Small machining and moulding shops, and the technical colleges that train for them, still load machines by hand. They need a six-axis industrial robot arm on its own floor stand, which moves parts between a table and a machine. They order it from a catalogue, so it must arrive complete, be serviced with ordinary tools, and restart after a power cut without being taught its position again.

It is sold with our existing cabinet: six 200 V drives, 24 V brake outputs, and one cable with a size 16B rectangular plug (panel window 82 x 35 mm, four M4 on 103 x 32). Users bring two 4 mm air lines as far as the elbow, and run their own 6 mm hose and sensor lead to the tool.

We have turning and milling centres, a press, printers, sheet and welding bays and an assembly hall. Foundries, forges, moulders, extruders, rubber and electronics firms supply us.

| Need | Target or limit |
|---|---|
| Yearly volume | 400 |
| Payload at the tool face, gripper included | 7 kg |
| Reach, first axis to wrist centre | 737 mm |
| Travel, at least | axis 1: 150° each way; 2: 55° back, 130° forward; 3: 60° down, 170° up; 4: 170°, 5: 120°, 6: 320° each way |
| Speed of every axis | at least 300°/s |
| Repeatability | 0.05 mm |
| Tables served, tool pointing down, 450 mm out | 600 to 900 mm high |
| Machine opening for the last 250 mm of the arm | 200 mm wide |
| Stand's foot on the floor | within 400 x 400 mm |
| Mass with stand | at most 85 kg |
| Motor power | 1700 W in all |
| Tool face | ISO 9409-1-31.5-4-M5 |
| Surroundings | dust, oil mist, splashes; no jets |
| Factory cost without cabinet | at most 6,000 euros |

The designer's answer:

**What the second axis must hold**

1. The worst steady load is the arm stretched out level. The tool face is then 779 mm from axis 2, so 7 kg asks 68.7 N x 0.779 m = 54 N m. I allow 18 kg of links centred 0.38 m out, another 67 N m. Axis 2 must hold 121 N m.

2. Repeatability rules out ordinary planetary gearing: one arc minute of play is 0.24 mm at 819 mm from axis 1. Every axis gets a bought strain wave unit with its own crossed roller bearing.

3. A 600 W servo gives 1.91 N m. At 68% efficiency, 121 N m needs a ratio of at least 93, while 300°/s at 6500 rpm allows at most 130. The unit's 80:1 alone is too little, so a 24:33 belt makes it 110:1.

| Axis | Servo, total ratio | Rated / peak, N m | Speed, °/s | Steady need |
|---|---|---|---|---|
| 1 | 400 W, 108.6 | 94 / 304 | 359 | none; all for acceleration |
| 2 | 600 W, 110 | 143 / 304 | 355 | 121 |
| 3 | 400 W, 100 | 82 / 136 | 390 | about 46 |
| 4 | 100 W, 80 | 17.4 / 43 | 488 | about 6 |
| 5 | 100 W, 80 | 17.4 / 51 | 488 | about 6 |
| 6 | 100 W, 50 | 10.9 / 23 | 780 | load up to 158 mm off axis |

At 68% efficiency, each drive's current limit keeps its reducer within its repeated peak, on most axes only just. Better efficiency, or braking, brings more, so the limits must be set from measured torques.

**Getting a driven joint through a 200 mm opening**

4. At axis 5, a motor in line with the reducer is the simple layout. The reducer's input face is 59.5 mm from the middle, the motor is 88 long, and the other side takes 76.8: 224 mm in all, too wide. So the motor lies across the forearm behind the joint and drives by belt. The forearm is 154 mm over its covers. Axes 2 and 3 use the same layout.

5. Axes 2, 3 and 5 are forks. Axis 1's peak of 304 N m tries to twist the arm out of the shoulder, and axis 2's reducer bearing is rated for 313. A second bearing, on a hollow journal in the opposite cheek, shares that load and leaves a way for the leads.

6. Axis 4 has one bearing. At most 136 x 302/417 = 98 N m of axis 3's peak reaches it, against 124. Axis 1's peak could bring 304 x 302/457 = 201 N m with the lower arm upright, so the cabinet limits axis 1 to 1300°/s², or 22.7 rad/s², in speeding up and in slowing down. Even if the load and the 6 kg of forearm and wrist all sat at the tool face of the stretched arm, that would bring only 13 kg x 0.819 m x 22.7 x 0.302 m = 73 N m. It acts at right angles to axis 3's 98, and the two together make 122 N m. But axes 1 and 2 turning together at full speed (6.27 and 6.19 rad/s), lower arm upright and forearm level, add a Coriolis load of up to 13 kg x 2 x 6.27 x 6.19 x 0.4 m x 0.302 m = 122 N m. With the 98 alone that makes 156, already over the 124, and a raised forearm or a turning axis 3 can bring more. The cabinet must limit the speeds of axes 1 to 3 together too, and emergency braking must be counted. Axis 1's bearing takes 580 N m, against axis 2's peak of 304.

**Hollow links at 400 a year**

7. Axis 2 has 22 N m to spare, which 5.9 kg more at the links' centre would use up. The links are therefore hollow aluminium A356. Milling them from solid wastes most of the block. Die casting needs eleven costly tools and cannot form these closed hollows with steel slides. Sand casting round a core does, with walls of about 5 mm, 2 mm of stock on machined faces, and draft. The forearm's round neck, 87 outside and 77 inside, would see only about 8 MPa from 201 N m, so casting sets the wall there.

8. The lower arm is hollowed in front, so that it can stoop 145° over the shoulder and take the folded forearm.

**Leads that turn with five joints**

9. Leads outside the arm would wrap round it and catch on machines. They go through hollow reducers at axes 1 and 4, in acetal sleeves with bores of 31 and 15 mm, and through the journals at 2, 3 and 5. The wrist's leads have slim in-line plugs, because the second must pass the 15 mm bore beside the first lead.

10. Twist is spread over free lengths between clamps. Axis 1 is worst: 170° / 0.484 m = 351° a metre, for leads bought for 360. The length is an estimate, and a cycling test must confirm the leads' life.

11. Two air tubes run inside to fittings on the elbow. The user's hose and sensor lead stay outside on tie mounts, where they can be changed.

12. The encoders are absolute. A lithium cell on a board behind the connector plate keeps their turn counts while the cabinet is off. Changing it while the cabinet feeds the encoders would open the plate with 200 V behind it, so a 1 F capacitor beside the cell keeps the counts while the cell is changed with the cabinet off. The encoders together draw 0.3 mA, which takes 0.3 mA x 600 s / 1 F = 0.18 V from its 3.6 V in ten minutes.

**Stopping a runaway arm**

13. At axis 1, a steel dog meets a steel slide at 170.5° each way. The drive's peak is 304 / 0.077 = 3.9 kN at the radius of the pads. The slide lies between soft aluminium pads that yield at about 10.5 kN, so only a crash crushes one. Axes 2 and 3 meet urethane buffers, and axis 5 a hardened pin.

**Keeping oil mist out**

14. Eight 1 mm NBR gaskets, squeezed to 0.8, seal the side, elbow and connector covers. The 3 mm bottom plate lies in a 3.5 mm relief, which leaves no room for a gasket, so it goes on a bead of sealant. Lip seals close axes 1, 2, 3 and 6. Axes 4 and 5 have none: their reducers' own seals must be proved, or lip seals added. Axis 6's reducer is open toward its motor, so an oil seal and two O-rings hold its grease.

**The stand**

15. A 400 mm stand puts axis 2 at 726 mm, within the range of table heights. It is a 100 x 100 x 5 steel tube with four full-height gussets between a 360 mm floor plate and a 260 mm top plate. It weighs about 37 kg. Four M12 anchors hold it, on a 300 mm square.

**Making**

- Links and covers: A356, sand cast, milled, painted with the fits masked.
- Turntable, reducer pulleys, axis 4 ring, motor adapter, nose: 6061, turned, with holes or grooves milled.
- Cable sleeves: acetal, turned. Journals: C45, turned. Tool flange: 42CrMo4, turned, nickel plated.
- Stop dog and slide: 42CrMo4, milled. Pads: aluminium 1050, sawn.
- Motor, bottom and connector plates: S235, laser cut, then drilled or tapped.
- Stand: S235, laser cut and sawn, welded; its top is ground, tapped and reamed afterwards.
- Gaskets: die cut. Battery board: FR4.
- Bought: servos with brakes, reducers, belts, motor pulleys, bearings, seals, buffers, clamps, connectors, cell, capacitor, strap and fasteners.

**Assembly and service**

1. Fit axis 1's reducer, stop slide and pads in the base, then its belt and motor from below, then turntable and shoulder.
2. At each fork, hold the inner link in the gap and push the reducer in from the right. Screw its output through the left opening, then close that with bearing and journal. Add motor and belt.
3. Fit axis 4's reducer, belt and motor, then the forearm. After the wrist, fit axis 6.
4. Draw in the harness and clamp it with each axis at mid-range.
5. Tension the belts by the slotted motor plates, then fit gaskets, covers and, on its bead of sealant, the bottom plate.
6. Bolt the arm to the stand with four M10 on a 140 mm square, located by a dowel and a diamond pin.

For service, hexagon keys fit every screw. The side covers open the belts of axes 2, 3 and 5, and the elbow cover that of axis 4. The brakes are on the motors, so a link can fall once its belt is off. Each axis is therefore first parked where it can't: axis 2 fully forward with the forearm level, and axis 3 fully down with the lower arm upright, from where they sink no more than about a degree onto their buffers; axes 4 and 5 with the forearm level and the tool hanging. A link that can't be driven there is hung from a hoist by a strap, which is to come with the arm but isn't in the model yet. Axis 1's belt needs the arm off its stand. To change the belts of axes 1 and 4, the leads that run through them must first be drawn out.

**Check**

| Target | Verdict |
|---|---|
| 400 a year | not shown; the processes suit it, but the hours must be set against the shop's capacity |
| 7 kg | met on rated torque, 121 of 143 N m at axis 2; the cabinet limits axis 1's acceleration to spare axis 4's bearing, and must yet limit axes 1 to 3 together; link masses to be weighed |
| 737 mm | met, 737 |
| Travel | met: ±170; −65/+145; −70/+190; ±190; ±135; ±360° |
| 300°/s | met by each axis alone; slowest 355 |
| 0.05 mm | to be tested |
| Tables | met; axis 2 stands at 45° and 14°, the others within travel |
| 200 mm opening | met, 154 |
| Foot | met, 360 square; the cabinet's cable bows out beyond it |
| 85 kg | met by estimate, 72 |
| 1700 W | met, 1700 |
| Tool face, plug | met: four M5 on 31.5 mm; 82 x 35 window, four M4 on 103 x 32 |
| Restart without teaching | met while the cell lasts: about 2.4 Ah / 0.3 mA = 8,000 h with the cabinet off |
| Dust and splashes | to be tested |
| 6,000 euros | not costed, which must be done before release; sand casting, stock reducers, shared covers and a welded stand serve it |

Weak spots:
- A full-speed crash on axis 2's front buffer is estimated at 58 kN x 0.11 m = 6.4 kN m. That is far above axis 1's working rating of 580 N m, and most of the 58 kN also lands on axis 2's two bearings, so a crash test must show what all three survive. Axis 2 needs buffers with a longer stroke, worked out from what these bearings and their screws can bear; they may take some of its 15° of spare forward travel, but that is only 29 mm at 0.11 m, so whether they fit must be checked. The manual calls for anchors that hold 6.4 / (2 x 0.3) = 10.7 kN each.
- Axis 3's buffer gives 24 kN x 0.114 m = 2.7 kN m in a crash, against the 395 N m repeated peak of axis 2's reducer. Axis 1's pads yield at 10.5 kN x 0.077 m = 809 N m, and a full-speed crash ends at 24 kN, or 1.8 kN m, of which up to 1.2 reaches axis 4's bearing. Both stops must be softened until these parts bear them.
- Axis 2's rear buffer acts only at about −76°, 11° past the limit. The longer one must meet the arm sooner.
- Axes 4 and 6 have software limits only. A runaway axis 4 would tear its leads, so it needs a fixed stop, within its 20° of spare travel.
- The outside hose can still catch on a machine. Users fit their own hose and gripper, so the manual calls for an air fuse where the hose starts, small enough to trip even when the hose tears at the gripper, to keep it from whipping, and for a gripper that holds its part when the air fails.

To the buyer: the model that follows doesn't have axis 2's longer buffers, the softer stops of axes 1 and 3 or axis 4's fixed stop yet, and the arm can't be released until it does. Your cabinet must be set to axis 1's limit of 1300°/s² before the arm first runs. A limit on axes 1 to 3 together will follow, and must be set by then too.

design.py (build123d, millimetres) builds the pieces and their assembly, and ends with product, the parts list, where each made piece names the folder of its shop programs. Part 1 of 4:

FILE: design.py
"""Six-axis industrial arm, 7 kg, 737 mm to the wrist centre, on its welded pedestal."""
import functools
import math
from bisect import bisect
from collections import defaultdict, namedtuple
from itertools import accumulate

from build123d import *


# ---- Axes and pose
J2_Y, J2_Z = 40, 326
ARM_L = 360  # axis 2 to axis 3
J4_Z = 40  # axis 4 above axis 3
FORE_L = 335  # axis 3 to the wrist centre
TOOL_Y = 82  # wrist centre to the tool face
PAYLOAD = 7  # kg
POSE = {"J1": -93, "J2": 22, "J3": 0, "J4": 0, "J5": 0, "J6": 0}
RANGE = {"J1": (-170, 170), "J2": (-65, 145), "J3": (-70, 190), "J4": (-190, 190), "J5": (-135, 135), "J6": (-360, 360)}

# ---- Castings and fits
WALL, COVER_WALL, STOCK, DRAFT = 5, 4, 2, 1.5  # patterns and core boxes have R3 in their inside corners, which are drawn sharp
GASKET_T, GASKET_GAP = 1, 0.8  # squeezed by a fifth, by the torque of the cover screws
PLAY, TABLE_PLAY = 0.04, 0.2  # off the diameter of each made pilot, and of the turntable
KEY_TIGHT = 0.02  # the servo shafts' key seats are P9, DIN 6885
GRIP, FLOAT = 0.02, 0.02  # a hub grips the outer ring (N7), which also lies between shoulders; the inner ring slides on its journal (g6)
SEAL_TIGHT = 0.2  # of a lip seal's rubber case in its bore
LEAD = 0.5  # lead-in chamfers
EDGE_BREAK = 0.5  # round both faces of the pedestal's plates and gussets, and their bolt holes
PITCH = {3: 0.5, 4: 0.7, 5: 0.8, 6: 1, 8: 1.25, 10: 1.5}
AIR_M, AIR_PITCH = 10, 1  # thread of the bulkhead unions
CLEAR = {3: 3.4, 4: 4.5, 5: 5.5, 6: 6.6, 8: 9, 10: 11}
HEAD = {3: 5.5, 4: 7, 5: 8.5, 6: 10, 8: 13, 10: 16}
WASHER = {3: (7, 0.5), 4: (9, 0.8)}  # captive on their screws
MARK_D, MARK_DEPTH = 3, 1.5  # a pair of marks across each joint lines up at its zero

# ---- Bought strain wave units, each with the outline, mass and ratings of its own stock series
# First row: flange, its thickness and screws; body, its length before and behind the flange's rear face; through bore and inner shaft.
# Second: output, its screws and its dowel; input end, how far it stands out, and its screws. Third: ratio; rated, repeated peak and tilting moment in N m; grams of its three parts.
Reducer = namedtuple("Reducer", "kind od ft pcd n m body h spigot bore shaft  outd opcd on om pin ppcd ind proud ipcd inn im  ratio rated peak moment grams")
H32 = Reducer("hollow-shaft unit 32", 142, 11, 132, 12, 5, 108, 38, 12, 36, 42,
              88, 72, 12, 6, 5, 72, 48, 15.5, 42, 6, 3,
              80, 118, 304, 580, (3600, 600, 300))  # 65.5 long
R32 = Reducer("high-torque cup unit 32 with input shaft", 138, 12, 125, 12, 5, 108, 59, 5, 0, 26,
              80, 58, 12, 8, 5, 36, 40, 2.5, 28, 4, 4,
              80, 153, 395, 313, (2650, 750, 300))  # 66.5 long
R25 = Reducer("high-torque cup unit 25 with input shaft", 107, 10, 96, 12, 4, 84, 40.5, 9, 0, 20,
              63, 46, 8, 6, 5, 46, 34, 2.5, 23, 4, 4,
              80, 82, 178, 156, (1300, 340, 160))  # 52 long
R20 = Reducer("flat unit 20 with input shaft", 83, 6, 76, 8, 3, 70, 21.5, 8, 0, 15,
              50, 32, 8, 4, 3, 32, 26, 2.5, 17, 4, 3,
              80, 24, 51, 91, (570, 150, 80))  # 32 long
H17 = Reducer("hollow-shaft unit 17", 84, 7, 74, 12, 3, 64, 20, 28.5, 19, 24,
              54, 40, 12, 3, 3, 40, 32, 7, 25.5, 6, 3,
              80, 22, 43, 124, (730, 150, 120))  # 55.5 long
R17 = Reducer("flat unit 17 with keyed hub for an end screw", 62, 21, 56, 8, 3, 62, 24, 0, 0, 16,
              38, 31.5, 12, 3, 3, 31.5, 24, 2.5, 0, 0, 0,
              50, 11, 23, 64, (340, 80, 40))  # 26.5 long
EFFICIENCY = 0.68  # reducer and belt
OUT_PROUD, RECESS = 3, 2  # the output beyond the body, and the depth of the pilot on it
HUB_FLOOR, HUB_M, HUB_THREAD, HUB_GAP = 2, 3, 7, 1  # axis 6: a screw in the motor shaft's tapped end draws the floor of the wave generator's hub against it
# A diamond pin clocks a piece that a pilot or a round dowel locates: it bears on two narrow lands, and lets the distance between the two differ by 0.05 each way, at the foot by 0.1
DIAMOND_PIN = {3: (8, 3), 5: (12, 6), 6: (14, 8)}  # its length, and that of the round shank, which is pressed into the link
DIAMOND_SHANK, DIAMOND_GRIP = {3: 2, 5: 4, 6: 5}, 0.02  # the shank is thinner than the head, which is thus shut in between link and reducer; H7/s6
DIAMOND_FOOT, DIAMOND_RELIEF, DIAMOND_END = 1, 0.3, 0.3  # the head's round foot seats on the link: its height, and what it has off the diameter; room beyond the tip
DIAMOND_PLAY, DIAMOND_LAND, DIAMOND_WAIST = {3: 0.02, 5: 0.02, 6: 0.05}, 0.2, 0.7  # off the head's diameter; its lands and its width across them, in diameters

# ---- Bought servos with brake and absolute encoder, and their pulleys
# Flanges, pilots and keys are those of the 60 and 40 frames (whose 8 mm shaft has a 3 mm key); bodies and shafts are of the short kind for robots
Servo = namedtuple("Servo", "side length brake cap ft pilot pcd m holes shaft shaft_l key key_l plate belt rim pulley_z set_m torque amps")
S400 = Servo(60, 108, 26, 22, 7, 50, 70, 5, (45, 135, 225, 315), 14, 24, 5, 14, 5, 12, 1.5, 6, 4, 1.27, 2.1)
S600 = S400._replace(length=130, torque=1.91, amps=3.2)
S100 = Servo(40, 88, 26, 20, 5, 30, 46, 4, (45, 225), 8, 20, 3, 12, 5, 9, 1, 9, 3, 0.32, 1.1)
SERVO_PILOT_H, TOP_RPM = 2.5, 6500
AMPS_LIMIT = {"J1": 6.8, "J2": 6.8, "J3": 3.3, "J4": 2.7, "J5": 3.2, "J6": 2.3}  # set in each drive, so that no reducer is given more than its repeated peak
EARS_400 = [(u, v) for u in (-9, 9) for v in (-37.5, 37.5)]  # screws of the motor plates, u toward the reducer
EARS_J2 = [(-18, -38), (6, -38), (38, 12)]
EARS_100 = [(u, v) for u in (-6, 6) for v in (-25.5, 25.5)]
SLOT, SLOT_W = 1.2, {3: 3.6, 4: 4.5}  # travel each way for belt tension, and the width for each screw

# ---- HTD 5M belt stages: teeth of the reducer's pulley, the motor's and the belt; how deep the input lies in the pulley, its hub and web; rims of the motor's pulley
BELT_PITCH, BELT_PLD, BELT_BACK = 5, 0.57, 1.2
GROOVE_R, GROOVE_H, GROOVE_FLARE, TIP_R = 1.6, 2.2, 6, 0.5  # the HTD 5M groove: round bottom, depth, flare of each flank, rounded tips
BELT_TOOTH = [(1.9, 0), (1.5, 0.4), (1.3, 1.3), (0.75, 1.85), (0, 2.06)]  # half of an HTD 5M tooth, with its arcs as chords
Stage = namedtuple("Stage", "reducer servo big small teeth cup hub web rims")
STAGE = {"J1": Stage(H32, S400, 38, 28, 57, 11.5, 0, 3.5, 1), "J2": Stage(R32, S600, 33, 24, 73, 2, 0, 5, 2), "J3": Stage(R25, S400, 30, 24, 90, 2, 0, 5, 2),
         "J4": Stage(H17, S100, 24, 24, 48, 2, 2, 11, 1), "J5": Stage(R20, S100, 24, 24, 70, 2, 0, 5, 2)}
J2_BELT_ANGLE, J3_BELT_ANGLE, J4_BELT_ANGLE = 33.5, 0.5, 7  # from straight down

# ---- Forked joints: half widths of the hub and the gap, the reducer's seat, the web's inner face, bearing, journal, seal
Fork = namedtuple("Fork", "reducer hub gap seat web bearing flange flange_t m n seal")
FORK = {"J2": Fork(R32, 43, 45.5, 53, -2, (60, 78, 10), 100, 5, 4, 6, (108, 116, 5)),
        "J3": Fork(R25, 53, 55.5, 64, 27, (50, 65, 7), 85, 5, 4, 4, (84, 92, 5)),
        "J5": Fork(R20, 34.5, 36, 43, 23.5, (35, 44, 5), 62, 3, 3, 4, None)}

# ---- Pedestal
PEDESTAL_H, PLATE_W, PLATE_T = 400, 260, 15
TOP_T = PLATE_T - 0.5  # ground flat after welding
COLUMN_W, COLUMN_WALL, COLUMN_R = 100, 5, 10
GUSSET_T, GUSSET_TOP, GUSSET_FOOT = 8, 126, 170  # reach from the middle
FLOOR_W, ANCHOR, ANCHOR_D = 360, 150, 14
ANCHORS = [(x, y) for x in (-ANCHOR, ANCHOR) for y in (-ANCHOR, ANCHOR)]
SPARE_HOLES = [(x, y) for x in (-107, 107) for y in (-100, 100)]

# ---- Base: rows (height, half width, fullness)
BASE_ROWS = [(-2, 87, 7), (9, 86, 7), (15, 83, 6), (21, 77, 4.6), (32, 72, 3.6), (55, 71, 3.4), (92, 72, 3.2), (122, 80, 2.7), (148, 90, 2.2), (175, 102, 2)]
BASE_ROOM = [(10, 64, 3.4), (32, 66, 3.4), (55, 66, 3.4), (92, 67, 3.2), (122, 74, 2.7), (148, 84, 2.2), (180, 98, 2)]
BASE_H, FOOT_BOLT, FOOT_T, RELIEF_H, RELIEF_W = 173, 70, 12, 3.5, 102
FEET = [(x, y) for x in (-FOOT_BOLT, FOOT_BOLT) for y in (-FOOT_BOLT, FOOT_BOLT)]
FOOT_DOWELS = [(-57, -72), (57, 72)]  # a round dowel and a diamond pin
FOOT_DOWEL_LINE = math.degrees(math.atan2(FOOT_DOWELS[1][1], FOOT_DOWELS[1][0]))  # the diamond pin floats along it
BOX_X, BOX_W, BOX_Z, BOX_H, BOX_R, BOX_RIM = 137, 124, 91, 148, 13, 12
DECK_Z, DECK_T = 150, 8
FIXTURE_HOLES = [(60, 0), (-50, -32), (-50, 32)]  # in the deck, where the reducer covers them
HATCH_X, HATCH_W = (-58, 93), 92  # opening in the foot
HATCH_SCREWS = [(-64, 0), *((x, y) for x in (-38, 38) for y in (-53, 53))]
TRUNK_POST = (26, 53)  # of the harness clamp
PANEL_T = 4
PANEL_SCREWS = [(-55.5, -52), (55.5, -52), (-55.5, 52), (55.5, 52), (0, -67), (0, 67)]
PLUG_V, PLUG_CUT, PLUG_HOLES = -23, (82, 35), (103, 32)  # heavy-duty connector size 16B
AIR_PORTS, EARTH_STUD = [(-30, 50), (-6, 50)], (34, -55)
BOARD_W, BOARD_H, BOARD_T, BOARD_V, STANDOFF_L = 92, 40, 1.6, 19, 10  # battery board
BOARD_HOLES, BOARD_PLUG = [(u, v) for u in (-42, 42) for v in (-16, 16)], (-10, 14)
CELL_Y, HOLDER_PEG = -8, (23.24, -6)  # AA holder, Keystone 2460
CAPACITOR, CAPACITOR_AT = (17, 9, 19), (17, 11)  # 1 F, charged through 100 ohms; it feeds the encoders while the cell is changed

# ---- Turntable
TABLE_D, TABLE_Z, TABLE_T, TABLE_HUB, TABLE_TOP, TABLE_SEAT, TABLE_DISH = 188, 174, 9, 120, 197, 193, 194
SKIRT_D, SKIRT_Z = 182, 168  # its thick part, which holds the stop
TABLE_PCD, TABLE_SIDES, TABLE_DOWEL = 174, (-10, 0, 10, 170, 180, 190), 17
TABLE_FRONT, TABLE_REAR = [(x, 80) for x in (-35, 35)], [(x, -58) for x in (-35, 35)]  # with those at the sides, ten screws round the seat
TABLE_GRIP, TABLE_HOLE, TABLE_COUNTERBORE, ACCESS_D = 8, 7, 10.5, 12  # the counterbores are cut from below, through the holes
J1_SLEEVE, J4_SLEEVE = (34, 31, 50, 80), (17.5, 15, 31, 78)  # outside, bore, collar, length
J1_SLEEVE_SEAT, J4_SLEEVE_SEAT, COLLAR_T = 46, 28, 2

# ---- Stop of axis 1: a steel dog in the turntable meets a steel slide in an arc channel of the base at 170.5 degrees each way
# The slide is clamped by two screws in slots, between two pads of soft aluminium. The drive's 304 N m is 3.9 kN here, and a pad yields at 10.5 kN.
# At full speed, reach and load (171 J) the slide runs 8 degrees and upsets one pad by 40%, which is then renewed. The force ends at 24 kN on the pad
# and 29 kN on the fingers: 150 MPa on the channel's end, 180 MPa in the turntable's pocket, 3.4 kN on a screw of the slide and 6.4 kN on one of the dog.
STOP_R, STOP_W, FINGER_H, FINGER_ANGLE = 79, 14, 7, 9.5
DOG_W, DOG_L, DOG_T, DOG_SCREW, DOG_GRIP = 20, 42, 8, 15, 3
SLIDE_T, SLIDE_GRIP, SLIDE_PLAY = 10, 4.5, 0.2
SLIDE_END, SLIDE_SCREW, SLIDE_TRAVEL, CHANNEL_END, LUG_END = 32, 18, 9, 51, 76  # degrees from the finger's middle
STOP_PAD_R, STOP_PAD_L, STOP_PAD_MITRE = 77, 25, (CHANNEL_END - SLIDE_END) / 2  # a length of square bar, as thick as the slide

# ---- Shoulder: rows (height, back, front, half width, fullness)
SHOULDER_ROWS = [(172, -101, 101, 101, 2), (190, -104, 104, 104, 2), (215, -103, 104, 104, 2.1), (240, -98, 104, 103, 2.3), (262, -86, 108, 102, 3),
                 (284, -67, 115, 100, 4.3), (305, -50, 119, 99, 6.2), (326, -40, 119, 98, 8), (348, -35, 115.5, 97, 8.5), (368, -26, 106, 95, 9),
                 (384, -11, 91, 93, 9), (394, 5, 75, 90, 9), (400, 22, 58, 83, 8), (401, 34, 46, 56, 5)]  # a full wall round the reducer's flange, out to the seam
SHOULDER_ROOM = [(184, -98, 98, 98, 2), (215, -98, 99, 100, 2.1), (239, -93, 99, 99, 2.3), (260, -81, 103, 98, 3), (281, -63, 109, 96, 4.3), (303, -45, 114, 95, 6.4),
                 (326, -35, 114, 94, 9), (347, -30, 110.5, 93, 10), (365, -22, 102, 91, 11), (380, -8, 88, 89, 11), (389, 6, 74, 86, 11), (394.5, 22, 58, 80, 9), (395.5, 34, 46, 54, 5)]
SHOULDER_SEAM, LEDGE_Z = 80, 198
SLOT_R, SLOT_SLOPE, MOTOR_ROOF_Z = 67.5, 36.5, 266.5  # the floor between the cheeks: its distance from axis 2, its fall to the front, and its underside
SHOULDER_SCREWS, SHOULDER_BOSS = [(-60, 216), (60, 216), (-38, 292), (76, 258)], 12
CROWN_SCREW, CROWN_RIB, CROWN_SEAT = (93, 379), 11, 12  # an M3 in a rib over the reducer
FLAT_Y, FLAT_Z = -96, 197  # the flat on its back, and the ledge under that

# ---- Harness: each lead's diameter, and its place across and above the middle of the trunk
# A servo's lead is twelve loose, fine-stranded cores, the data pair screened, in a braided sleeve; it has no jacket, so that it takes the joints' twist
LEADS = {"J1": (7.5, 0, 10), "J2": (7.5, 3.8, 3.4), "J3": (7.5, -3.8, 3.4), "J4": (6, -6, -3), "J5": (6, 0, -3), "J6": (6, 6, -3),
         "air 1": (4, -9.3, 1.2), "air 2": (4, 9.3, 1.2), "earth": (3.5, -10.8, -3.2), "earth J4": (3.5, 0, 1.8)}
# A clamp on each link: the leads that it grips, how the trunk's section is turned in it, its height, and its screws
Clamp = namedtuple("Clamp", "piece leads turn high ears")
CLAMP = {"base": Clamp("Stand-off clamp", tuple(LEADS)[:-1], -90, 44, ()),
         "shoulder": Clamp("Harness clamp", ("J2", "J3", "J4", "J5", "J6", "air 1", "air 2"), 0, 17, (-19, 19)),
         "lower arm": Clamp("Harness clamp J3", ("J3", "J4", "J5", "J6", "air 1", "air 2"), 0, 17, (-19, 19)),
         "elbow": Clamp("Harness clamp J4", ("J4", "J5", "J6", "air 1", "air 2", "earth", "earth J4"), 0, 12, (-20,)),
         "forearm": Clamp("Lead clamp", ("J5", "J6"), 0, 10, (-10,)),
         "earth": Clamp("Earth lead clamp", ("earth J4",), 0, 4.7, (8,))}  # on the forearm, before its stud
CLAMPED = tuple(CLAMP)[:-1]  # the links with a harness clamp and an earth stud
CLAMP_FOOT, CLAMP_THREAD, CLAMP_SHELL = 5.5, 4.5, 2.5
STUD_PAD, STUD_SEAT, STUD_H = 12, 16, 4  # of the earth studs
TIE_W, TIE_T, TIE_BITE = 3.6, 1, 0.3
# Three leads cross axis 4. From the elbow's clamp to the forearm's they are not tied, and they are greased, so that each twists over that whole length
J4_LANES = {"J5": (-3.1, 1.5), "J6": (3.1, 1.5), "earth J4": (0, -3.2)}  # side by side on the axis
# Each hangs in a loop between the axis 4 motor and the elbow cover: its run out of the clamp, its corners, and the station at which it turns onto the axis
J4_LOOP = {"J5": (27, [(23, -63, 42), (26, -60, -42), (-35, -63, -41)], -65),
           "J6": (25, [(25, -57, 31), (28, -52, -42), (-29, -56, -45)], -70),
           "earth J4": (15, [(19, -61, 34), (22, -47, -42), (-30, -51, -40)], -62)}
TWISTED_LEAD = "torsion-rated robot lead, for at least 360 degrees a metre each way: class 6 strands in ETFE, in a braided sleeve"
# The leads of axes 5 and 6 end in slim in-line plugs, which pass the sleeve of axis 4 one after the other: beside the first lead, the second plug needs 14 of its 15 mm
INLINE, INLINE_CHAMFER, INLINE_EAR, HOLDER_WALL = (7.5, 25, 9), 2, (-12.5, 0), 1.5  # and the screw of their holder

# ---- Urethane buffers on steel plates, which axes 2 and 3 meet face on, past their limits and before their castings
# Squeezed by 45%, one of axis 2 takes that axis's 147 J at 58 kN, and one of axis 3 its 40 J at 24 kN; a drive's peak and the load's weight squeeze them by about a tenth
# Axis 2 meets them at 145.3 and -75.6 degrees, 4 and 8 before its castings; axis 3 at 190.2 and -70.2, 3.3 and 2.1 before
Buffer = namedtuple("Buffer", "piece width length high screws")
BUFFER = {"J2": Buffer("Stop buffer", 60, 30, 17, 30), "J3": Buffer("Stop buffer J3", 40, 20, 12, 22)}
BUFFER_PLATE, BUFFER_M, BUFFER_WALL, BULGE = 2, 4, 12, 8  # the wall that takes the blow, and the room that the urethane swells into
J2_BUFFERS = [(33, 110, 83.5), (17, -68, 73)]  # front and rear seat: its fall to the front, its lever about axis 2, and its distance from that axis
J2_TOUCH, J2_OVERRUN, J3_TOUCH, J3_OVERRUN = 0.3, 4, 0.7, 2.5  # degrees past the limit at which seats and rooms are laid out
FOLD_V, FOLD_LEVER, FOLD_SEAT = 35, 147, 55.8  # two buffers in a V take the folded forearm's round root
HORN_W, HORN_LEVER, HORN_SEAT, HORN_FOOT = 50, 114, 68, 85  # a horn on the elbow holds the one that meets the lower arm's back

# ---- Lower arm: rows (station, half width, back, front, fullness)
HUB_R, ARM_SEAM = 64, 80
SCOOP, SCOOP_WALL = [(88, 110), (124, 250)], 4.5  # radius and height of the room that the stooping arm leaves round base and shoulder
ARM_SLOT, ARM_SLOT_R = 118, 50  # the barrel that the elbow sweeps between the prongs
FOLD_D, FOLD_START = 104, 60  # room for the folded forearm
FOLD_SWEEP = [(44, 168), (52, 186), (63.5, 186), (81, 204), (81, 225)]  # radius and station of what its covers sweep as it rolls there
ARM_ROWS = [(0, 52, 65, 65, 7), (30, 49, 58, 58, 6.5), (62, 42, 53, 45, 6), (98, 39, 52, 33, 5.5), (122, 41, 52, 25, 5), (139, 50, 53, 27, 4.2), (155, 80, 53, 46, 3),
            (169, 86, 54, 53, 3.9), (187, 93, 54, 54, 5.8), (208, 106, 55, 55, 6), (285, 112, 58, 58, 6), (ARM_L, 112, 61, 61, 6)]
ARM_ROOM = [(0, 37, 59, 59, 6), (30, 37, 52, 52, 6), (62, 36, 42, 39, 6), (98, 34, 44, 27, 5.5), (124, 36, 47, 20, 5), (143, 46, 48, 23, 4.2), (160, 72, 48, 42, 3.2),
            (174, 80, 49, 48, 4.2), (190, 88, 49, 49, 5.8), (210, 100, 50, 50, 6), (262, 104, 51, 51, 6)]  # the back is thick where it meets the rear buffer
ARM_COVER = (208, 53, ARM_L, 59)  # centre and radius of each end
ARM_COVER_H, ARM_COVER_BEVEL = 28, 19
ARM_SCREWS = [(0, 161), (-49, 262), (49, 262), (-52, 330), (52, 330)]
SPARE_MOUNTS, ARM_MOUNT, SHOULDER_MOUNT = [(4, 97), (30, 203)], (-67, 246), (-22, 331)
MOUNT_W, MOUNT_T, MOUNT_GLUE, BRIDGE_W, BRIDGE_Z = 20, 1.8, 0.1, 9, (3.3, 4.5)  # adhesive tie mounts
HOSE_D, SENSOR_D = 6, 4  # the tool's air hose, and the lead beside it
ON_MOUNT = [(HOSE_D, -SENSOR_D / 2, BRIDGE_Z[1] + HOSE_D / 2), (SENSOR_D, HOSE_D / 2, BRIDGE_Z[1] + HOSE_D / 2)]  # how the two lie on a mount

# ---- Elbow: rows (station, bottom, top, half width, fullness)
ELBOW_BACK, ELBOW_CHIN, ELBOW_FRONT, ELBOW_WALL, ELBOW_BOSS = -52, 80, 106, 7, 51  # a round snout before the chin holds the axis 4 reducer
ELBOW_ROWS = [(-54, -56, 95, 52, 3), (-20, -56, 95, 52, 3), (30, -56, 92, 52, 3), (66, -55, 88.5, 51, 2.9), (75, -52, 88, 50, 2.7), (ELBOW_CHIN, -45, 88, 49, 2.55)]
ELBOW_ROOM = [(-56, -51, 90, 47, 3), (-20, -51, 90, 47, 3), (30, -51, 87, 47, 3), (62, -50, 84, 46, 2.9), (ELBOW_CHIN - 6, -47, 83, 45, 2.75)]
CAP_ROWS = [(-STOCK, -56, 95, 52, 3), (6, -55, 94, 51, 3), (14, -51, 90, 48, 3), (20, -43, 82, 41, 3), (23, -31, 70, 30, 3), (24, -14, 53, 15, 3)]
CAP_ROOM = [(-4, -52, 91, 48, 3), (6, -51, 90, 47, 3), (12, -48, 87, 45, 3), (17, -40, 79, 38, 3), (19, -30, 69, 29, 3), (20, -14, 53, 15, 3)]
CAP_SCREWS, CAP_GRIP = [(side * x, z) for side in (-1, 1) for x, z in ((44, -12), (42, 61))], 11
ELBOW_PORT_Y, ELBOW_PORT_Z = 28, 90
BELT_WAY_W, BELT_WAY_DEPTH = 45, 18  # milled between the posts of the axis 4 motor plate
RING_D, RING_L, RING_SEAT = 94, 17, 10

# ---- Forearm and wrist: rows as for the lower arm
FORE_ROOT, FORE_WALL, FORE_SEAM, FORE_SLOT, FORE_WINDOW, ROOT_SEAT = ELBOW_FRONT + H17.h - RECESS, 9, 50, 85, 50, 46.5
FORE_ROWS = [(FORE_ROOT - STOCK, 43.5, 43.5, 43.5, 2), (145, 43.5, 43.5, 43.5, 2), (166, 43.5, 43, 43, 2.02), (177, 45, 41, 41, 2.4), (187, 50, 39.5, 39.5, 3),
             (197, 54, 39, 39, 4), (210, 60, 39, 39, 5.5), (226, 68, 39, 39, 6), (FORE_L, 72, 48, 48, 6)]
FORE_ROOM = [(FORE_ROOT + FORE_WALL + STOCK, 38.5, 38.5, 38.5, 2), (150, 38.5, 38.5, 38.5, 2), (167, 38, 37.5, 37.5, 2.05), (180, 41, 35.5, 35.5, 2.5),
             (199, 50, 34, 34, 4), (226, 62, 34, 34, 6), (262, 64, 36, 36, 6)]
FORE_MOUNT = 220
FORE_CLAMP, FORE_STUD, FORE_LANE = 247, 274, 14  # stations of the two clamps and the earth stud; the wrist's leads lie so far above the middle, the earth lead below
FORE_COVER = (224, 38, FORE_L, 47)
FORE_COVER_H, FORE_COVER_BEVEL = 26, 12
FORE_SCREWS = [(0, 191), (-35, 250), (35, 250), (-39, 302), (39, 302)]
WRIST_R, WRIST_FRONT, WRIST_TAIL, WRIST_POCKET = 39, 40, 55.5, 43
WRIST_STOP, WRIST_PIN_R, WRIST_PIN, REBATE = 138, 35.5, (6, 14), 4.2  # a pin in the left prong runs in a rebate of the wrist, whose ends it meets at this angle
WRIST_PIN_GRIP = 0.02  # the pin is hardened (ISO 8734, m6) and only its fit holds it, so its hole takes the stock undersize reamer
WRIST_ROWS = [(-58, 24, 20, 20, 4), (-52, 30, 25, 25, 4.5), (-42, 33, 28, 28, 4.5), (0, 33, 32, 32, 3.6), (22, 33, 33, 33, 2.5), (42, 34, 34, 34, 2)]
WRIST_DOWELS, WRIST_D, ADAPTER_T = [(0, 28), (0, -28)], 68, 6
# The axis 6 reducer is open toward its motor. The servo maker's oil seal, and an O-ring in a recess of each face of the adapter, keep its grease in
SERVO_SEAL, O_RING, O_RING_SEAT = (8, 14, 4), (31, 1), 0.75
NOSE_L, NOSE_SEAT, NOSE_SEAL = 8.5, 3, (40, 47, 4)  # before the reducer's body; the tool flange stands 6.5 clear of it, and its land runs 2.2 past the seal's lip
TOOL_D, TOOL_T, TOOL_PCD, TOOL_RECESS, TOOL_DOWEL = 40, 12, 31.5, 20, 45  # ISO 9409-1-31.5-4-M5
TOOL_SPIGOT, TOOL_GRIP, TOOL_SCREWS = 16, 6, (120, 150, 210, 240, 300, 330)


# ---- Sculpted bodies. A row is (station, from, to, half size along the pull or its two limits, fullness).
def section(x, y0, y1, z0, z1, n, slope):
    """The outline at station x. n: 2 an ellipse, 6 nearly square. Both halves lean in from the parting z = 0 by slope."""
    y, half, edges = (y0 + y1) / 2, (y1 - y0) / 2, []
    for high in (z1, z0):
        lean = min(slope * abs(high), 0.6 * half)
        turns = [k * math.pi / 400 for k in range(401)]
        rise = [abs(math.sin(t)) ** (2 / n) if 0 < k < 400 else 0 for k, t in enumerate(turns)]
        fine = [(y + (half - lean * r) * math.copysign(abs(math.cos(t)) ** (2 / n), math.cos(t)), high * r) for t, r in zip(turns, rise)]
        run = [0, *accumulate(math.dist(a, b) for a, b in zip(fine, fine[1:]))]
        spots = [(bisect(run, s := run[-1] * k / 14) - 1, s) for k in range(1, 14)]
        between = [[p + (q - p) * (s - run[i]) / (run[i + 1] - run[i]) for p, q in zip(fine[i], fine[i + 1])] for i, s in spots]
        ways = [Vector(0, -lean, way * high).normalized() * (run[-1] / 14) for way in (1, -1)]
        edges.append(Edge.make_spline([Vector(x, *p) for p in (fine[0], *between, fine[-1])], ways, parameters=list(range(15)), scale=False))
    return Wire(edges)


def even(rows, count):
    """Rows at even steps, on curves that pass through the given ones and never overshoot them."""
    steps = [math.hypot(b[0] - a[0], max(abs(v - u) for u, v in zip(a[1:5], b[1:5]))) for a, b in zip(rows, rows[1:])]
    rates = [[(v - u) / h for u, v in zip(a, b)] for a, b, h in zip(rows, rows[1:], steps)]
    slopes = [rates[0], *([2 * p * q / (p + q) if p * q > 0 else 0 for p, q in zip(a, b)] for a, b in zip(rates, rates[1:])), rates[-1]]
    out = []
    for i in range(count):
        s, k = i * sum(steps) / (count - 1), 0
        while k < len(steps) - 1 and s > steps[k]:
            s, k = s - steps[k], k + 1
        t, h = s / steps[k], steps[k]
        out.append([(1 + 2 * t) * (1 - t) ** 2 * a + t * (1 - t) ** 2 * h * p + t * t * (3 - 2 * t) * b + t * t * (t - 1) * h * q for a, b, p, q in zip(rows[k], rows[k + 1], slopes[k], slopes[k + 1])])
    return out


def body(rows, at, count=20, draft=1.3):
    """A smooth solid along at's x through rows (x, y0, y1, z0, z1, n), parted at its z = 0."""
    return Solid.make_loft([at * section(*row, math.tan(math.radians(draft))) for row in even(rows, count)])


def barrel(centre, radius, half_width, n, way, crown=1):
    """Rows that close a link round a joint's axis, which lies across the pull."""
    turns = (15, 30, 45, 58, 70, 80, 86)
    return [(centre + way * radius * math.sin(math.radians(t)), -half_width, half_width, -(h := (radius + crown) * math.cos(math.radians(t))), h, n) for t in turns][::way]


def across(rows):
    """Rows (station, half width, back, front, n) of a link that is the same left and right."""
    return [(s, -w, w, -back, front, n) for s, w, back, front, n in rows]


UPRIGHT = Plane((0, 0, 0), (0, 0, 1), (0, 1, 0))  # stations along z, drawn along y
UPRIGHT_X = Plane((0, 0, 0), (0, 0, 1), (-1, 0, 0))  # stations along z, drawn along x
LYING = Plane((0, 0, 0), (0, 1, 0), (0, 0, 1))  # stations along y, drawn along z
LYING_X = Plane((0, 0, 0), (0, 1, 0), (1, 0, 0))  # stations along y, drawn along x


# ---- Places. Each has its z pointing out of the face, toward the tool and the screw's head.
FLIP = Rot(180, 0, 0)


def up(z):
    return Pos(0, 0, z)


def facing(out, origin, x_dir):
    return Plane(origin, x_dir, out).location


def right(x, y=0, z=0):
    return facing((1, 0, 0), (x, y, z), (0, 1, 0))


def left(x, y=0, z=0):
    return facing((-1, 0, 0), (-x, y, z), (0, -1, 0))


def ahead(y, x=0, z=0):
    return facing((0, 1, 0), (x, y, z), (-1, 0, 0))


def behind(y, x=0, z=0):
    return facing((0, -1, 0), (x, y, z), (1, 0, 0))


def spots(at, points):
    return [at * Pos(u, v) for u, v in points]


def polar(pcd, angles):
    return [(pcd / 2 * math.cos(math.radians(a)), pcd / 2 * math.sin(math.radians(a))) for a in angles]


def circle_of(at, pcd, n):
    return spots(at, polar(pcd, [360 * (k + 0.5) / n for k in range(n)]))


def pitch_r(teeth):
    return teeth * BELT_PITCH / (2 * math.pi)


def centres(stage):
    """The distance between the pulleys at which the belt is taut."""
    r1, r2, c = pitch_r(stage.big), pitch_r(stage.small), 100
    for _ in range(8):
        a = math.asin((r1 - r2) / c)
        c = (stage.teeth * BELT_PITCH - r1 * (math.pi + 2 * a) - r2 * (math.pi - 2 * a)) / (2 * math.cos(a))
    return c


def belt_out(stage):
    """From the reducer's rear flange face back to the middle of the belt."""
    return stage.reducer.spigot + stage.reducer.proud - stage.cup + stage.hub + stage.servo.rim + (stage.servo.belt + 1) / 2


def belt_in(servo):
    """From the motor's flange to the middle of the belt."""
    return servo.pulley_z + servo.rim + (servo.belt + 1) / 2


def fork_motor_x(joint):
    fork, stage = FORK[joint], STAGE[joint]
    return fork.seat + fork.reducer.ft + belt_out(stage) - belt_in(stage.servo)


# Each reducer's rear flange face, with z toward its output, and each motor's flange, with z along its shaft, on the link that holds them.
SEAT = {"J1": up(DECK_Z), "J2": left(-FORK["J2"].seat - R32.ft, J2_Y, J2_Z), "J3": left(-FORK["J3"].seat - R25.ft, 0, ARM_L),
        "J4": ahead(ELBOW_FRONT, 0, J4_Z), "J5": left(-FORK["J5"].seat - R20.ft, FORE_L, 0), "J6": ahead(WRIST_FRONT + ADAPTER_T)}
(J2_DROP, J2_BACK), = polar(2 * centres(STAGE["J2"]), [J2_BELT_ANGLE])
(J3_DROP, J3_BACK), = polar(2 * centres(STAGE["J3"]), [J3_BELT_ANGLE])
(J4_DROP, J4_ASIDE), = polar(2 * centres(STAGE["J4"]), [J4_BELT_ANGLE])
MOTOR = {"J1": facing((0, 0, 1), (centres(STAGE["J1"]), 0, DECK_Z - belt_out(STAGE["J1"]) - belt_in(S400)), (-1, 0, 0)),
         "J2": facing((1, 0, 0), (fork_motor_x("J2"), J2_Y - J2_BACK, J2_Z - J2_DROP), (0, 0, 1)),
         "J3": facing((1, 0, 0), (fork_motor_x("J3"), -J3_BACK, ARM_L - J3_DROP), (0, 0, 1)),
         "J4": facing((0, 1, 0), (-J4_ASIDE, ELBOW_FRONT - belt_out(STAGE["J4"]) - belt_in(S100), J4_Z - J4_DROP), (J4_ASIDE, 0, J4_DROP)),
         "J5": facing((1, 0, 0), (fork_motor_x("J5"), FORE_L - centres(STAGE["J5"]), 0), (0, 1, 0)), "J6": ahead(WRIST_FRONT)}
EARS = {"J1": EARS_400, "J2": EARS_J2, "J3": EARS_400, "J4": EARS_100, "J5": EARS_100}
PLUG_TURN = {"J1": 180, "J2": 180, "J3": 180, "J4": 0, "J5": 180, "J6": -90}  # which way each motor's plug looks
PANEL = right(BOX_X + GASKET_GAP, 0, BOX_Z)
TABLE_SCREWS = [*polar(TABLE_PCD, TABLE_SIDES), *TABLE_FRONT, *TABLE_REAR]
DOG_SEAT, SLIDE_SEAT = Rot(0, 0, 90) * Pos(STOP_R, 0, SKIRT_Z + DOG_T) * FLIP, up(DECK_Z)
SLIDE_SCREWS = polar(2 * STOP_R, (-SLIDE_SCREW, SLIDE_SCREW))
FLOOR = {joint: fork.seat + STOCK for joint, fork in FORK.items()}  # of the room under each left cover
# Seats of the clamps, earth studs and buffers; a clamp's y, and a stud's x, lie along the leads
CLAMP_SEAT = {"base": Pos(TRUNK_POST[0], 38, BASE_ROOM[0][0]) * Rot(0, 0, 90), "shoulder": left(FLOOR["J2"], J2_Y, 264), "lower arm": left(FLOOR["J3"], -10, 268),
              "elbow": behind(-24, -2, 62) * Rot(0, 0, -90), "forearm": left(FLOOR["J5"], FORE_CLAMP, FORE_LANE) * Rot(0, 0, 90),
              "earth": left(FLOOR["J5"], FORE_CLAMP, -FORE_LANE) * Rot(0, 0, 90)}
STUD = {"base": right(118, 41.5, 60), "shoulder": left(FLOOR["J2"] + STUD_H, 57, 243) * Rot(0, 0, 90), "lower arm": left(FLOOR["J3"] + STUD_H, 22, 262) * Rot(0, 0, 90),
        "elbow": behind(-40, 33, 36), "forearm": left(FLOOR["J5"] + STUD_H, FORE_STUD, -FORE_LANE) * Rot(0, 0, 180), "plate": PANEL * Pos(*EARTH_STUD) * FLIP}
LUGS = {"base": (0, -90), "shoulder": (15, 215), "lower arm": (0, 180), "elbow": (-90, 15), "forearm": (0,), "plate": (0,)}  # how the terminals are turned, in and out
LEAD_CLIP, INLINE_PLUG = left(S100.side / 2, -16) * Rot(0, 0, 90), CLAMP_SEAT["forearm"] * Pos(3, 18)
FOLDED = up(ARM_L) * Rot(RANGE["J3"][0], 0, 0) * ahead(FOLD_START, 0, J4_Z)  # the forearm's line when it is folded in
SLOPE, FRONT_SEAT, REAR_SEAT = (Pos(0, J2_Y, J2_Z) * Rot(-fall, 0, 0) * Pos(0, lever, -depth) for fall, lever, depth in ((SLOT_SLOPE, 0, SLOT_R), *J2_BUFFERS))  # between the cheeks
HORN = Rot(-RANGE["J3"][1] - J3_TOUCH, 0, 0) * ahead(-HORN_SEAT, 0, -HORN_LEVER) * Rot(0, 0, 180)
BUFFERS = {"shoulder": ("J2", [FRONT_SEAT, REAR_SEAT]), "elbow": ("J3", [HORN]),
           "lower arm": ("J3", [FOLDED * Rot(0, 0, side * FOLD_V) * ahead(-FOLD_SEAT, 0, FOLD_LEVER - FOLD_START) * Rot(0, 0, 90) for side in (1, -1)])}

# ---- Machined features. Each is listed in CUTS for the piece's programs; machine() takes them out of the piece that is being built.
CUTS, CUTTERS = [], []
ON_FLOOR = (Align.CENTER, Align.CENTER, Align.MIN)


def turned(profile):
    """The solid of a half section [(r, z), ...] about z."""
    return Solid.revolve(Face(Wire.make_polygon([(r, 0, z) for r, z in profile])), 360, Axis.Z)


def take(places, profile):
    CUTTERS.extend(at * turned(profile) for at in places)


def machine():
    add(CUTTERS, mode=Mode.SUBTRACT)
    CUTTERS.clear()


def faced(at, width, height, note, above=STOCK + 1):
    CUTS.append(dict(kind="face", at=[at], size=(width, height), above=above, note=note))
    CUTTERS.append(at * Solid.make_box(width, height, above, Plane((-width / 2, -height / 2, 0))))


def pocket(at, outline, above, note, stock=STOCK + 1):
    """Clears an outline down to at; what stands higher than stock stands only along its rim."""
    CUTS.append(dict(kind="pocket", at=[at], outline=outline, above=above, stock=stock, note=note))
    CUTTERS.append(at * Solid.extrude(outline, (0, 0, above)))


def gap_between(at, length, width, above, note):
    """Trues the faces of two posts that stand to each side of at's x."""
    CUTS.append(dict(kind="gap", at=[at], length=length, width=width, above=above, note=note))
    CUTTERS.append(at * block((-length / 2, length / 2), (-width / 2, width / 2), (0, above)))


def channel(at, radii, angles, corner, above, note):
    """Clears a piece of a ring about at's z, down to at."""
    CUTS.append(dict(kind="channel", at=[at], radii=radii, angles=sorted(angles), corner=corner, above=above, note=note))
    CUTTERS.append(prism(at, sector(radii, angles, corner), above))


def bored(at, d, depth, note, cored=0, fit=False, lead=0, stock=STOCK + 1):
    """A bore from a cored hole; stock lies on its floor."""
    CUTS.append(dict(kind="bore", at=[at], d=d, depth=depth, cored=cored, fit=fit, lead=lead, stock=stock, note=note))
    take([at], [(0, 0), (d / 2 + lead, 0), *([(d / 2, -lead)] if lead else []), (d / 2, -depth), (0, -depth)])


def drilled(places, d, depth, note, kind="drill"):
    """kind: drill, ream, sink for a blind hole, or spot for a flat floor."""
    CUTS.append(dict(kind=kind, at=places, d=d, depth=depth, note=note))
    take(places, [(0, 0), (d / 2, 0), (d / 2, -depth), (0, -depth)])


def reamed(places, d, depth, note, point=0):
    """A blind dowel hole; its drill goes on a little, and leaves a cone as deep as point."""
    CUTS.append(dict(kind="ream", at=places, d=d, depth=depth, blind=True, note=note))
    take(places, [(0, 0), (d / 2, 0), (d / 2, -depth), (d / 2 - 0.1, -depth), (d / 2 - 0.1, -depth - 1), (0, -depth - 1 - point)])


def tapped(places, m, depth, note, through=False, fine=None):
    """Through holes are tapped two pitches past the wall; blind ones are drilled three pitches deeper."""
    pitch = fine or PITCH[m]
    CUTS.append(dict(kind="tap", at=places, d=m, pitch=pitch, depth=depth, through=through, note=note))
    core, full = (m - pitch) / 2, depth + 2 * pitch * through
    end = full + pitch * (2 if through else 3)
    take(places, [(0, 0), (m / 2, 0), (m / 2, -full), (core, -full), (core, -end), (0, -end - 0.36 * core)])


def countersunk():
    """Breaks the edge at both ends of the last through holes."""
    cut = CUTS[-1]
    r, cut["backs"] = cut["d"] / 2 + EDGE_BREAK, [at * up(-cut["depth"]) * FLIP for at in cut["at"]]
    take(cut["at"] + cut["backs"], [(0, 0), (r, 0), (0, -r)])


def on_skin(skin, start, toward):
    """Where a line first meets a skin, and the skin's normal there."""
    return min(skin.find_intersection_points(Axis(start, toward)), key=lambda hit: (hit[0] - Vector(start)).length)


def zero_mark(skin, start, toward):
    out = -Vector(toward)
    drilled([Plane(on_skin(skin, start, toward)[0] + out, z_dir=out).location], MARK_D, MARK_DEPTH + 1, "zero mark", kind="sink")


def output_dowel(unit, face):
    """The dowel's place on a link's face that lies against a reducer's output."""
    return face * Pos(-unit.ppcd / 2, 0)


def rod(at, d, length):
    return at * Solid.make_cylinder(d / 2, length)


def block(x, y, z):
    return Solid.make_box(x[1] - x[0], y[1] - y[0], z[1] - z[0], Plane((x[0], y[0], z[0])))


def prism(at, outline, length):
    return at * Solid.extrude(outline, (0, 0, length))


def rounded(width, height, r):
    with BuildSketch() as sketch:
        RectangleRounded(width, height, r)
    return sketch.face()


def sector(radii, angles, corner=0):
    """A piece of a ring, between two radii and two angles."""
    inner, outer = (polar(2 * r, (min(angles), sum(angles) / 2, max(angles))) for r in radii)
    with BuildSketch() as sketch:
        with BuildLine():
            ThreePointArc(*outer)
            Line(outer[2], inner[2])
            ThreePointArc(*inner[::-1])
            Line(inner[0], outer[0])
        make_face()
        if corner:
            fillet(sketch.vertices(), corner)
    return sketch.face()


def polygon(corners):
    with BuildSketch() as sketch:
        Polygon(*corners, align=None)
    return sketch.face()


def from_side(at, along, over=0):
    """The y and z of a point along a seat and over it."""
    return tuple((at * Pos(0, along, over)).position)[1:]


def stadium(s0, r0, s1, r1, inset=0):
    """Two round ends on the y axis and their tangents."""
    a, r0, r1 = math.asin((r0 - r1) / (s1 - s0)), r0 - inset, r1 - inset
    p, q = (r0 * math.cos(a), s0 + r0 * math.sin(a)), (r1 * math.cos(a), s1 + r1 * math.sin(a))
    with BuildSketch() as sketch:
        with BuildLine():
            ThreePointArc((-p[0], p[1]), (0, s0 - r0), p)
            Line(p, q)
            ThreePointArc(q, (0, s1 + r1), (-q[0], q[1]))
            Line((-q[0], q[1]), (-p[0], p[1]))
        make_face()
    return sketch.face()


def plate_outline(servo, ears, grow=0):
    """A motor plate: the motor's square and its screws, with a round edge about them all."""
    edge = servo.m + 0.5
    corners = [(u * (servo.side / 2 + 1 - edge), v * (servo.side / 2 + 1 - edge)) for u in (-1, 1) for v in (-1, 1)]
    with BuildSketch() as sketch:
        Polygon(*sorted(corners + ears, key=lambda p: math.atan2(p[1], p[0])), align=None)
        offset(amount=edge + grow)
    return sketch.face()


def motor_window(joint, behind, length):
    """The cored opening in which a fork's motor slides."""
    servo = STAGE[joint].servo
    return prism(MOTOR[joint] * up(-behind), rounded(servo.side + 3 + 2 * SLOT, servo.side + 3, servo.m + 1), length)


def motor_screws(flange, servo):
    return [at * FLIP for at in spots(flange, polar(servo.pcd, servo.holes))]


def clamp_screws(link):
    return spots(CLAMP_SEAT[link], [(u, 0) for u in CLAMP[link].ears])


def clamp_seat(link):
    tapped(clamp_screws(link), 3, CLAMP_THREAD + 1, "harness clamp")


def stud_pad(link):
    return rod(STUD[link] * up(-STUD_H - 2), STUD_PAD, STUD_H + 2 + STOCK)


def stud_lug(link):
    """A pad that stands out from the wall beside it."""
    return prism(STUD[link] * Pos(7, 0, -13), rounded(STUD_PAD + 14, STUD_PAD, 5), 13 + STOCK)


def buffer_screws(joint, at):
    return spots(at, [(side * BUFFER[joint].screws / 2, 0) for side in (-1, 1)])


def buffer_seats(link):
    joint, seats = BUFFERS[link]
    tapped([hole for at in seats for hole in buffer_screws(joint, at)], BUFFER_M, 7.5, "buffers")


def in_clamp(link, lead):
    """A lead's place in a clamp, across it and over its seat."""
    (_, u, v), clamp = LEADS[lead], CLAMP[link]
    place = Vector(u, v).rotate(Axis.Z, clamp.turn)
    return place.X, clamp.high + place.Y


def fork_cores(fork, at_right, at_left):
    """The cored holes in a fork's two walls."""
    return [rod(at_right, fork.reducer.body - 2 * STOCK, 20), rod(at_left, fork.bearing[1] + 2 - 2 * STOCK, 20)]

def fork_seats(joint, y, z, seam):
    """In a fork: the reducer's seat and the motor plate's on the right, the journal's on the left."""
    fork, stage, motor = FORK[joint], STAGE[joint], MOTOR[joint]
    unit, wall, pilot = fork.reducer, fork.seat - fork.gap, fork.bearing[1] + 2
    bored(right(seam, y, z), unit.od + 1.5, seam - fork.seat, "seat of the reducer flange", cored=unit.body - 2 * STOCK)
    bored(right(fork.seat, y, z), unit.body, wall + 1, "pilot of the reducer", cored=unit.body - 2 * STOCK, fit=True, lead=LEAD, stock=0)
    tapped(circle_of(right(fork.seat, y, z), unit.pcd, unit.n), unit.m, wall, "reducer screws", through=True)
    pocket(motor, plate_outline(stage.servo, EARS[joint], SLOT), seam - motor.position.X, "seat of the motor plate")
    tapped(spots(motor, EARS[joint]), stage.servo.m - 1, 2 * stage.servo.m + 1.5, "motor plate screws", through=True)
    bored(left(seam, y, z), fork.flange + 1, seam - fork.seat, "seat of the journal", cored=pilot - 2 * STOCK)
    bored(left(fork.seat, y, z), pilot, wall + 1, "pilot of the journal", cored=pilot - 2 * STOCK, fit=True, lead=LEAD, stock=0)
    tapped(circle_of(left(fork.seat, y, z), (fork.flange + pilot) / 2, fork.n), fork.m, wall, "journal screws", through=True)


def output_x(fork):
    return fork.seat + fork.reducer.ft - fork.reducer.h


def hub_cores(fork):
    """The cored pocket and bearing hole of a hub, and the hole in its web."""
    unit = fork.reducer
    return [rod(right(output_x(fork) + RECESS + STOCK), unit.body - 3, fork.hub - output_x(fork)), rod(right(fork.web - STOCK - 1), unit.shaft - 2, fork.hub),
            rod(left(max(0, STOCK - fork.web)), fork.bearing[1] - 9, fork.hub + STOCK + 1)]


def hub_seats(joint, size):
    """In a hub: the pocket and web for the reducer's output on the right, the bearing seat on the left."""
    fork = FORK[joint]
    unit, out, (_, outer, width) = fork.reducer, output_x(fork), fork.bearing
    for side in (right, left):
        faced(side(fork.hub), *size, "side of the hub")
    bored(right(fork.hub), unit.body + 1, fork.hub - out - RECESS, "room for the reducer", cored=unit.shaft - 2)
    if fork.seal:
        bored(right(fork.hub), fork.seal[1], fork.seal[2], "seat of the lip seal", cored=unit.body + 1, fit=True, lead=LEAD, stock=0)
    bored(right(out + RECESS), unit.outd, RECESS, "pilot of the reducer output", cored=unit.shaft - 2, fit=True, lead=0.3)
    drilled(circle_of(right(out), unit.opcd, unit.on), CLEAR[unit.om], out - fork.web + STOCK + 1, "output screws")
    drilled([output_dowel(unit, right(out))], DIAMOND_SHANK[unit.pin], out - fork.web + STOCK + 1, "output dowel", kind="ream")
    bored(left(fork.hub), outer - width / 2, fork.hub + fork.web, "way in and seat for the output screws", cored=unit.shaft - 2)
    bored(left(fork.hub), outer - GRIP, width, "seat of the bearing", cored=outer - width / 2, fit=True, lead=LEAD, stock=0)


# ---- Castings. Each has an outer form with its machining stock, and a core.
def hollow(form, core):
    add(form)
    add(core, mode=Mode.SUBTRACT)


def both_sides(rows):
    return [(s, a, b, -w, w, n) for s, a, b, w, n in rows]


def roofed(width, height, r):
    """A rounded outline whose top and bottom fall away from the parting at u = 0."""
    fall = width / 2 * math.tan(math.radians(DRAFT))
    with BuildSketch() as sketch:
        Polygon(*[(s * u, s * v) for s in (1, -1) for u, v in ((width / 2, height / 2 - fall), (0, height / 2), (-width / 2, height / 2 - fall))], align=None)
        fillet([v for v in sketch.vertices() if abs(v.X) > 1], r)
    return sketch.face()


@functools.cache
def base_form():
    with BuildPart() as form:
        add(body([(z, -a, a, -a, a, n) for z, a, n in BASE_ROWS], UPRIGHT, 24))
        add(prism(right(30, 0, BOX_Z), roofed(BOX_W, BOX_H, BOX_R), BOX_X + STOCK - 30))
        with BuildSketch(Plane.XY.offset(-STOCK)):  # sump under the motor's tail
            Polygon((40, -50.5), (HATCH_X[1] + 5, -50.5), (HATCH_X[1] + 6.5, 0), (HATCH_X[1] + 5, 50.5), (40, 50.5), align=None)
        extrude(amount=26)
    return form.part


@functools.cache
def base_core():
    with BuildPart() as core:
        add(prism(right(25, 0, BOX_Z), rounded(BOX_W - 2 * WALL, BOX_H - 2 * WALL - 2, BOX_R - WALL), BOX_X - 9 - 25))
        add(block((20, 96), (-BOX_W / 2, BOX_W / 2), (DECK_Z, BASE_H)), mode=Mode.SUBTRACT)
        add(body([(z, -a, a, -a, a, n) for z, a, n in BASE_ROOM], UPRIGHT, 16))
        add(rod(up(DECK_Z - DECK_T), 186, DECK_T + STOCK), mode=Mode.SUBTRACT)
        for inner, angles in ((STOP_R + STOP_W / 2 - STOCK, (-CHANNEL_END, CHANNEL_END)), *((H32.od / 2 - STOCK, (s * (CHANNEL_END - 2), s * LUG_END)) for s in (1, -1))):
            add(prism(SLIDE_SEAT, sector((inner, 95), angles), SLIDE_T + STOCK), mode=Mode.SUBTRACT)  # outer wall and lugs of the stop's channel
        for v in (-1, 1):  # shelves of the motor plate
            add(prism(MOTOR["J1"] * Pos(0, v * 53, S400.plate - STOCK), rounded(32, 42, 5), 11), mode=Mode.SUBTRACT)
        add(rod(up(DECK_Z - 20), H32.body - 2 * STOCK, 30))
        add(prism(right(100, 0, BOX_Z), rounded(BOX_W - 2 * BOX_RIM, BOX_H - 2 * BOX_RIM - 2, 8), BOX_X - 95))
        add(prism(Pos(sum(HATCH_X) / 2, 0, -5), rounded(HATCH_X[1] - HATCH_X[0], HATCH_W, 10), 35))
        add(stud_lug("base"), mode=Mode.SUBTRACT)
    return core.part


def dog_screws(at):
    return spots(at, [(0, -DOG_SCREW), (0, DOG_SCREW)])


def earth_seat(link):
    """A bare seat for the ring terminals."""
    drilled([STUD[link] * up(STOCK + 1)], STUD_SEAT, STOCK + 1, "seat of the earth stud", kind="spot")
    tapped([STUD[link]], 4, 8.5, "earth stud")


def make_base():
    with BuildPart() as base:
        hollow(base_form(), base_core())
        faced(FLIP, 200, 200, "foot")
        for width, height in ((RELIEF_W, 210), (210, RELIEF_W)):
            pocket(FLIP * up(-RELIEF_H), rounded(width, height, 11), RELIEF_H, "relief between the feet", stock=RELIEF_H)
        drilled(spots(FLIP, FEET), CLEAR[10], 30, "foot bolts")
        drilled(spots(up(FOOT_T) * FLIP, FEET), 18, 16, "seats of the foot bolts", kind="back spot")
        reamed([Pos(x, y) * FLIP for x, y in FOOT_DOWELS], 6, 8, "foot dowels")
        tapped([Pos(x, y, RELIEF_H) * FLIP for x, y in HATCH_SCREWS], 3, 6.5, "bottom plate screws", through=True)
        drilled([Pos(*TRUNK_POST, RELIEF_H) * FLIP], 6, 3.3, "counterbore of the harness clamp", kind="spot")
        drilled([Pos(*TRUNK_POST, RELIEF_H) * FLIP], CLEAR[3], 8, "harness clamp")
        for v in (-1, 1):
            pocket(MOTOR["J1"] * Pos(0, v * 34, S400.plate) * FLIP, rounded(56, 23, 11), STOCK + 1, "seat of the motor plate")
        tapped(spots(MOTOR["J1"] * up(S400.plate) * FLIP, EARS_400), 4, 9, "motor plate screws", through=True)
        faced(up(BASE_H), 210, 210, "top rim")
        lugs = SLIDE_T + STOCK + 1
        bored(SLIDE_SEAT * up(lugs), 2 * STOP_R + STOP_W + 4, STOCK + 1, "track of the stop dog", cored=H32.od - 2 * STOCK)
        bored(SLIDE_SEAT * up(lugs), H32.od + 0.8, lugs, "seat of the reducer flange", cored=H32.body - 2 * STOCK)
        bored(up(DECK_Z), H32.body, DECK_T + 1, "pilot of the reducer", cored=H32.body - 2 * STOCK, fit=True, lead=LEAD, stock=0)
        tapped(circle_of(up(DECK_Z), H32.pcd, H32.n), H32.m, DECK_T, "reducer screws", through=True)
        drilled(spots(up(DECK_Z), FIXTURE_HOLES), CLEAR[5], DECK_T, "milling fixture")
        channel(SLIDE_SEAT, (H32.od / 2 - 3.5, STOP_R + STOP_W / 2 + SLIDE_PLAY), (-CHANNEL_END, CHANNEL_END), 3.2, SLIDE_T + 0.5, "channel of the stop")
        tapped(spots(SLIDE_SEAT, SLIDE_SCREWS), 5, DECK_T, "stop screws", through=True)
        zero_mark(base_form(), (-150, 0.01, BASE_H - 5), (1, 0, 0))
        earth_seat("base")
        faced(right(BOX_X, 0, BOX_Z), BOX_W + 6, BOX_H + 6, "face of the box")
        tapped(spots(right(BOX_X, 0, BOX_Z), PANEL_SCREWS), 4, 9, "connector plate screws", through=True)
        machine()
    return base.part


def shoulder_slot():
    """The gap between the cheeks: the rear buffer's seat, a flat under the hub, and a slope that steps down to the front buffer's seat."""
    half, gap = BUFFER["J2"].length / 2, FORK["J2"].gap
    floor = [from_side(REAR_SEAT, -65), from_side(REAR_SEAT, half + 1), from_side(SLOPE, 0), from_side(SLOPE, J2_BUFFERS[0][1] - half - BULGE),
             from_side(FRONT_SEAT, -half - BULGE), from_side(FRONT_SEAT, 50)]
    return prism(right(-gap), polygon([*floor, (floor[-1][0], 410), (floor[0][0], 410)]), 2 * gap)


def shoulder_floor():
    """The walls round that gap; the floor is thick under the buffers."""
    half, edge, top = FORK["J2"].seat + STOCK, -BUFFER["J2"].length / 2 - BULGE, from_side(SLOPE, 0, -COVER_WALL)
    step = from_side(FRONT_SEAT, edge - WALL)
    under = [(-110, MOTOR_ROOF_Z), (top[0] + (top[1] - MOTOR_ROOF_Z) / math.tan(math.radians(SLOT_SLOPE)), MOTOR_ROOF_Z),
             from_side(SLOPE, J2_BUFFERS[0][1] + edge - WALL, -COVER_WALL), step, from_side(FRONT_SEAT, edge + BULGE / 2, -BUFFER_WALL), from_side(FRONT_SEAT, 60, -BUFFER_WALL)]
    return prism(right(-half), polygon([*under, (under[-1][0], 410), (-110, 410)]), 2 * half)


@functools.cache
def shoulder_skin():
    skin, rib = body(both_sides(SHOULDER_ROWS), UPRIGHT_X, 28), SHOULDER_SEAM + 5
    return skin.fuse(right(0, *CROWN_SCREW) * turned([(0, -rib), (CROWN_RIB / 2, -rib), (CROWN_RIB / 2 + rib * math.tan(math.radians(DRAFT)), 0), (CROWN_RIB / 2, rib), (0, rib)]))


def back_flat(inset):
    """What the flat takes off the shoulder's back; flat and ledge fall away from the parting."""
    fall = 70 * math.tan(math.radians(DRAFT))
    with BuildPart() as flat:
        for x, drop in ((-70, fall), (0, 0), (70, fall)):
            with BuildSketch(Plane.YZ.offset(x)):
                with Locations((FLAT_Y + inset + drop, FLAT_Z - inset - drop)):
                    RectangleRounded(30, 80, 3 + inset, align=(Align.MAX, Align.MIN))
        loft(ruled=True)
    return flat.part


@functools.cache
def shoulder_room():
    return body(both_sides(SHOULDER_ROOM), UPRIGHT_X, 26)


@functools.cache
def shoulder_form():
    with BuildPart() as form:
        add(shoulder_skin())
        with BuildSketch(Plane.XZ):  # the ledges' stock has draft
            Polygon((SHOULDER_SEAM + STOCK, LEDGE_Z + STOCK + 1), (120, LEDGE_Z + STOCK), (120, 420), (SHOULDER_SEAM + STOCK, 420), align=None)
            mirror(about=Plane.YZ)
        extrude(amount=130, both=True, mode=Mode.SUBTRACT)
        add(back_flat(0), mode=Mode.SUBTRACT)
    return form.part


@functools.cache
def shoulder_core():
    fork, motor, half = FORK["J2"], MOTOR["J2"], SHOULDER_SEAM + STOCK
    with BuildPart() as core:
        add(shoulder_room())
        add([shoulder_floor(), back_flat(WALL)], mode=Mode.SUBTRACT)
        add([block(x, (-130, 130), (170, LEDGE_Z + STOCK + 1.5)) for x in ((76, 120), (-120, -76))], mode=Mode.SUBTRACT)
        add(block((-120, 120), (-130, 130), (170, TABLE_Z + TABLE_T + WALL + 1)), mode=Mode.SUBTRACT)
        add(block((fork.seat + 1, motor.position.X + STOCK), (-120, 26), (170, 279)), mode=Mode.SUBTRACT)  # the motor's wall
        for side in (right, left):
            add([rod(side(fork.seat, *CROWN_SCREW), CROWN_RIB, 50), *(rod(side(fork.seat, y, z), SHOULDER_BOSS, 50) for y, z in SHOULDER_SCREWS)], mode=Mode.SUBTRACT)
        add(block((-half, half), (-130, 130), (170, 420)), mode=Mode.INTERSECT)
        add(rod(up(TABLE_Z - 4), TABLE_D - 2 * STOCK, TABLE_T + 4 - STOCK))
        add(rod(up(TABLE_Z), TABLE_D - 14, 17) & block((-75, 75), (-100, 100), (170, 200)))
        add(rod(up(TABLE_Z), TABLE_HUB + 3, TABLE_TOP + WALL - TABLE_Z))
        seat = up(TABLE_Z + TABLE_T - STOCK)
        add(prism(seat * Pos(0, -75), rounded(90, 54, 8), TABLE_GRIP + 2 * STOCK) - rod(up(TABLE_Z), TABLE_HUB + 4, 30), mode=Mode.SUBTRACT)  # pad of the rear screws
        add([prism(seat * Pos(x, y + 6), rounded(19, 31, 9), 42) for x, y in TABLE_FRONT], mode=Mode.SUBTRACT)  # bosses of the front screws
        add(shoulder_floor() & block((-40, 40), (0, 110), (TABLE_Z + TABLE_T + STOCK, 205)), mode=Mode.SUBTRACT)  # the front buffer's seat spans between them
        add(stud_pad("shoulder"), mode=Mode.SUBTRACT)
        add(motor_window("J2", 12.5, 22))
        add(shoulder_slot())
        add(fork_cores(fork, right(40, J2_Y, J2_Z), left(40, J2_Y, J2_Z)))
    return core.part
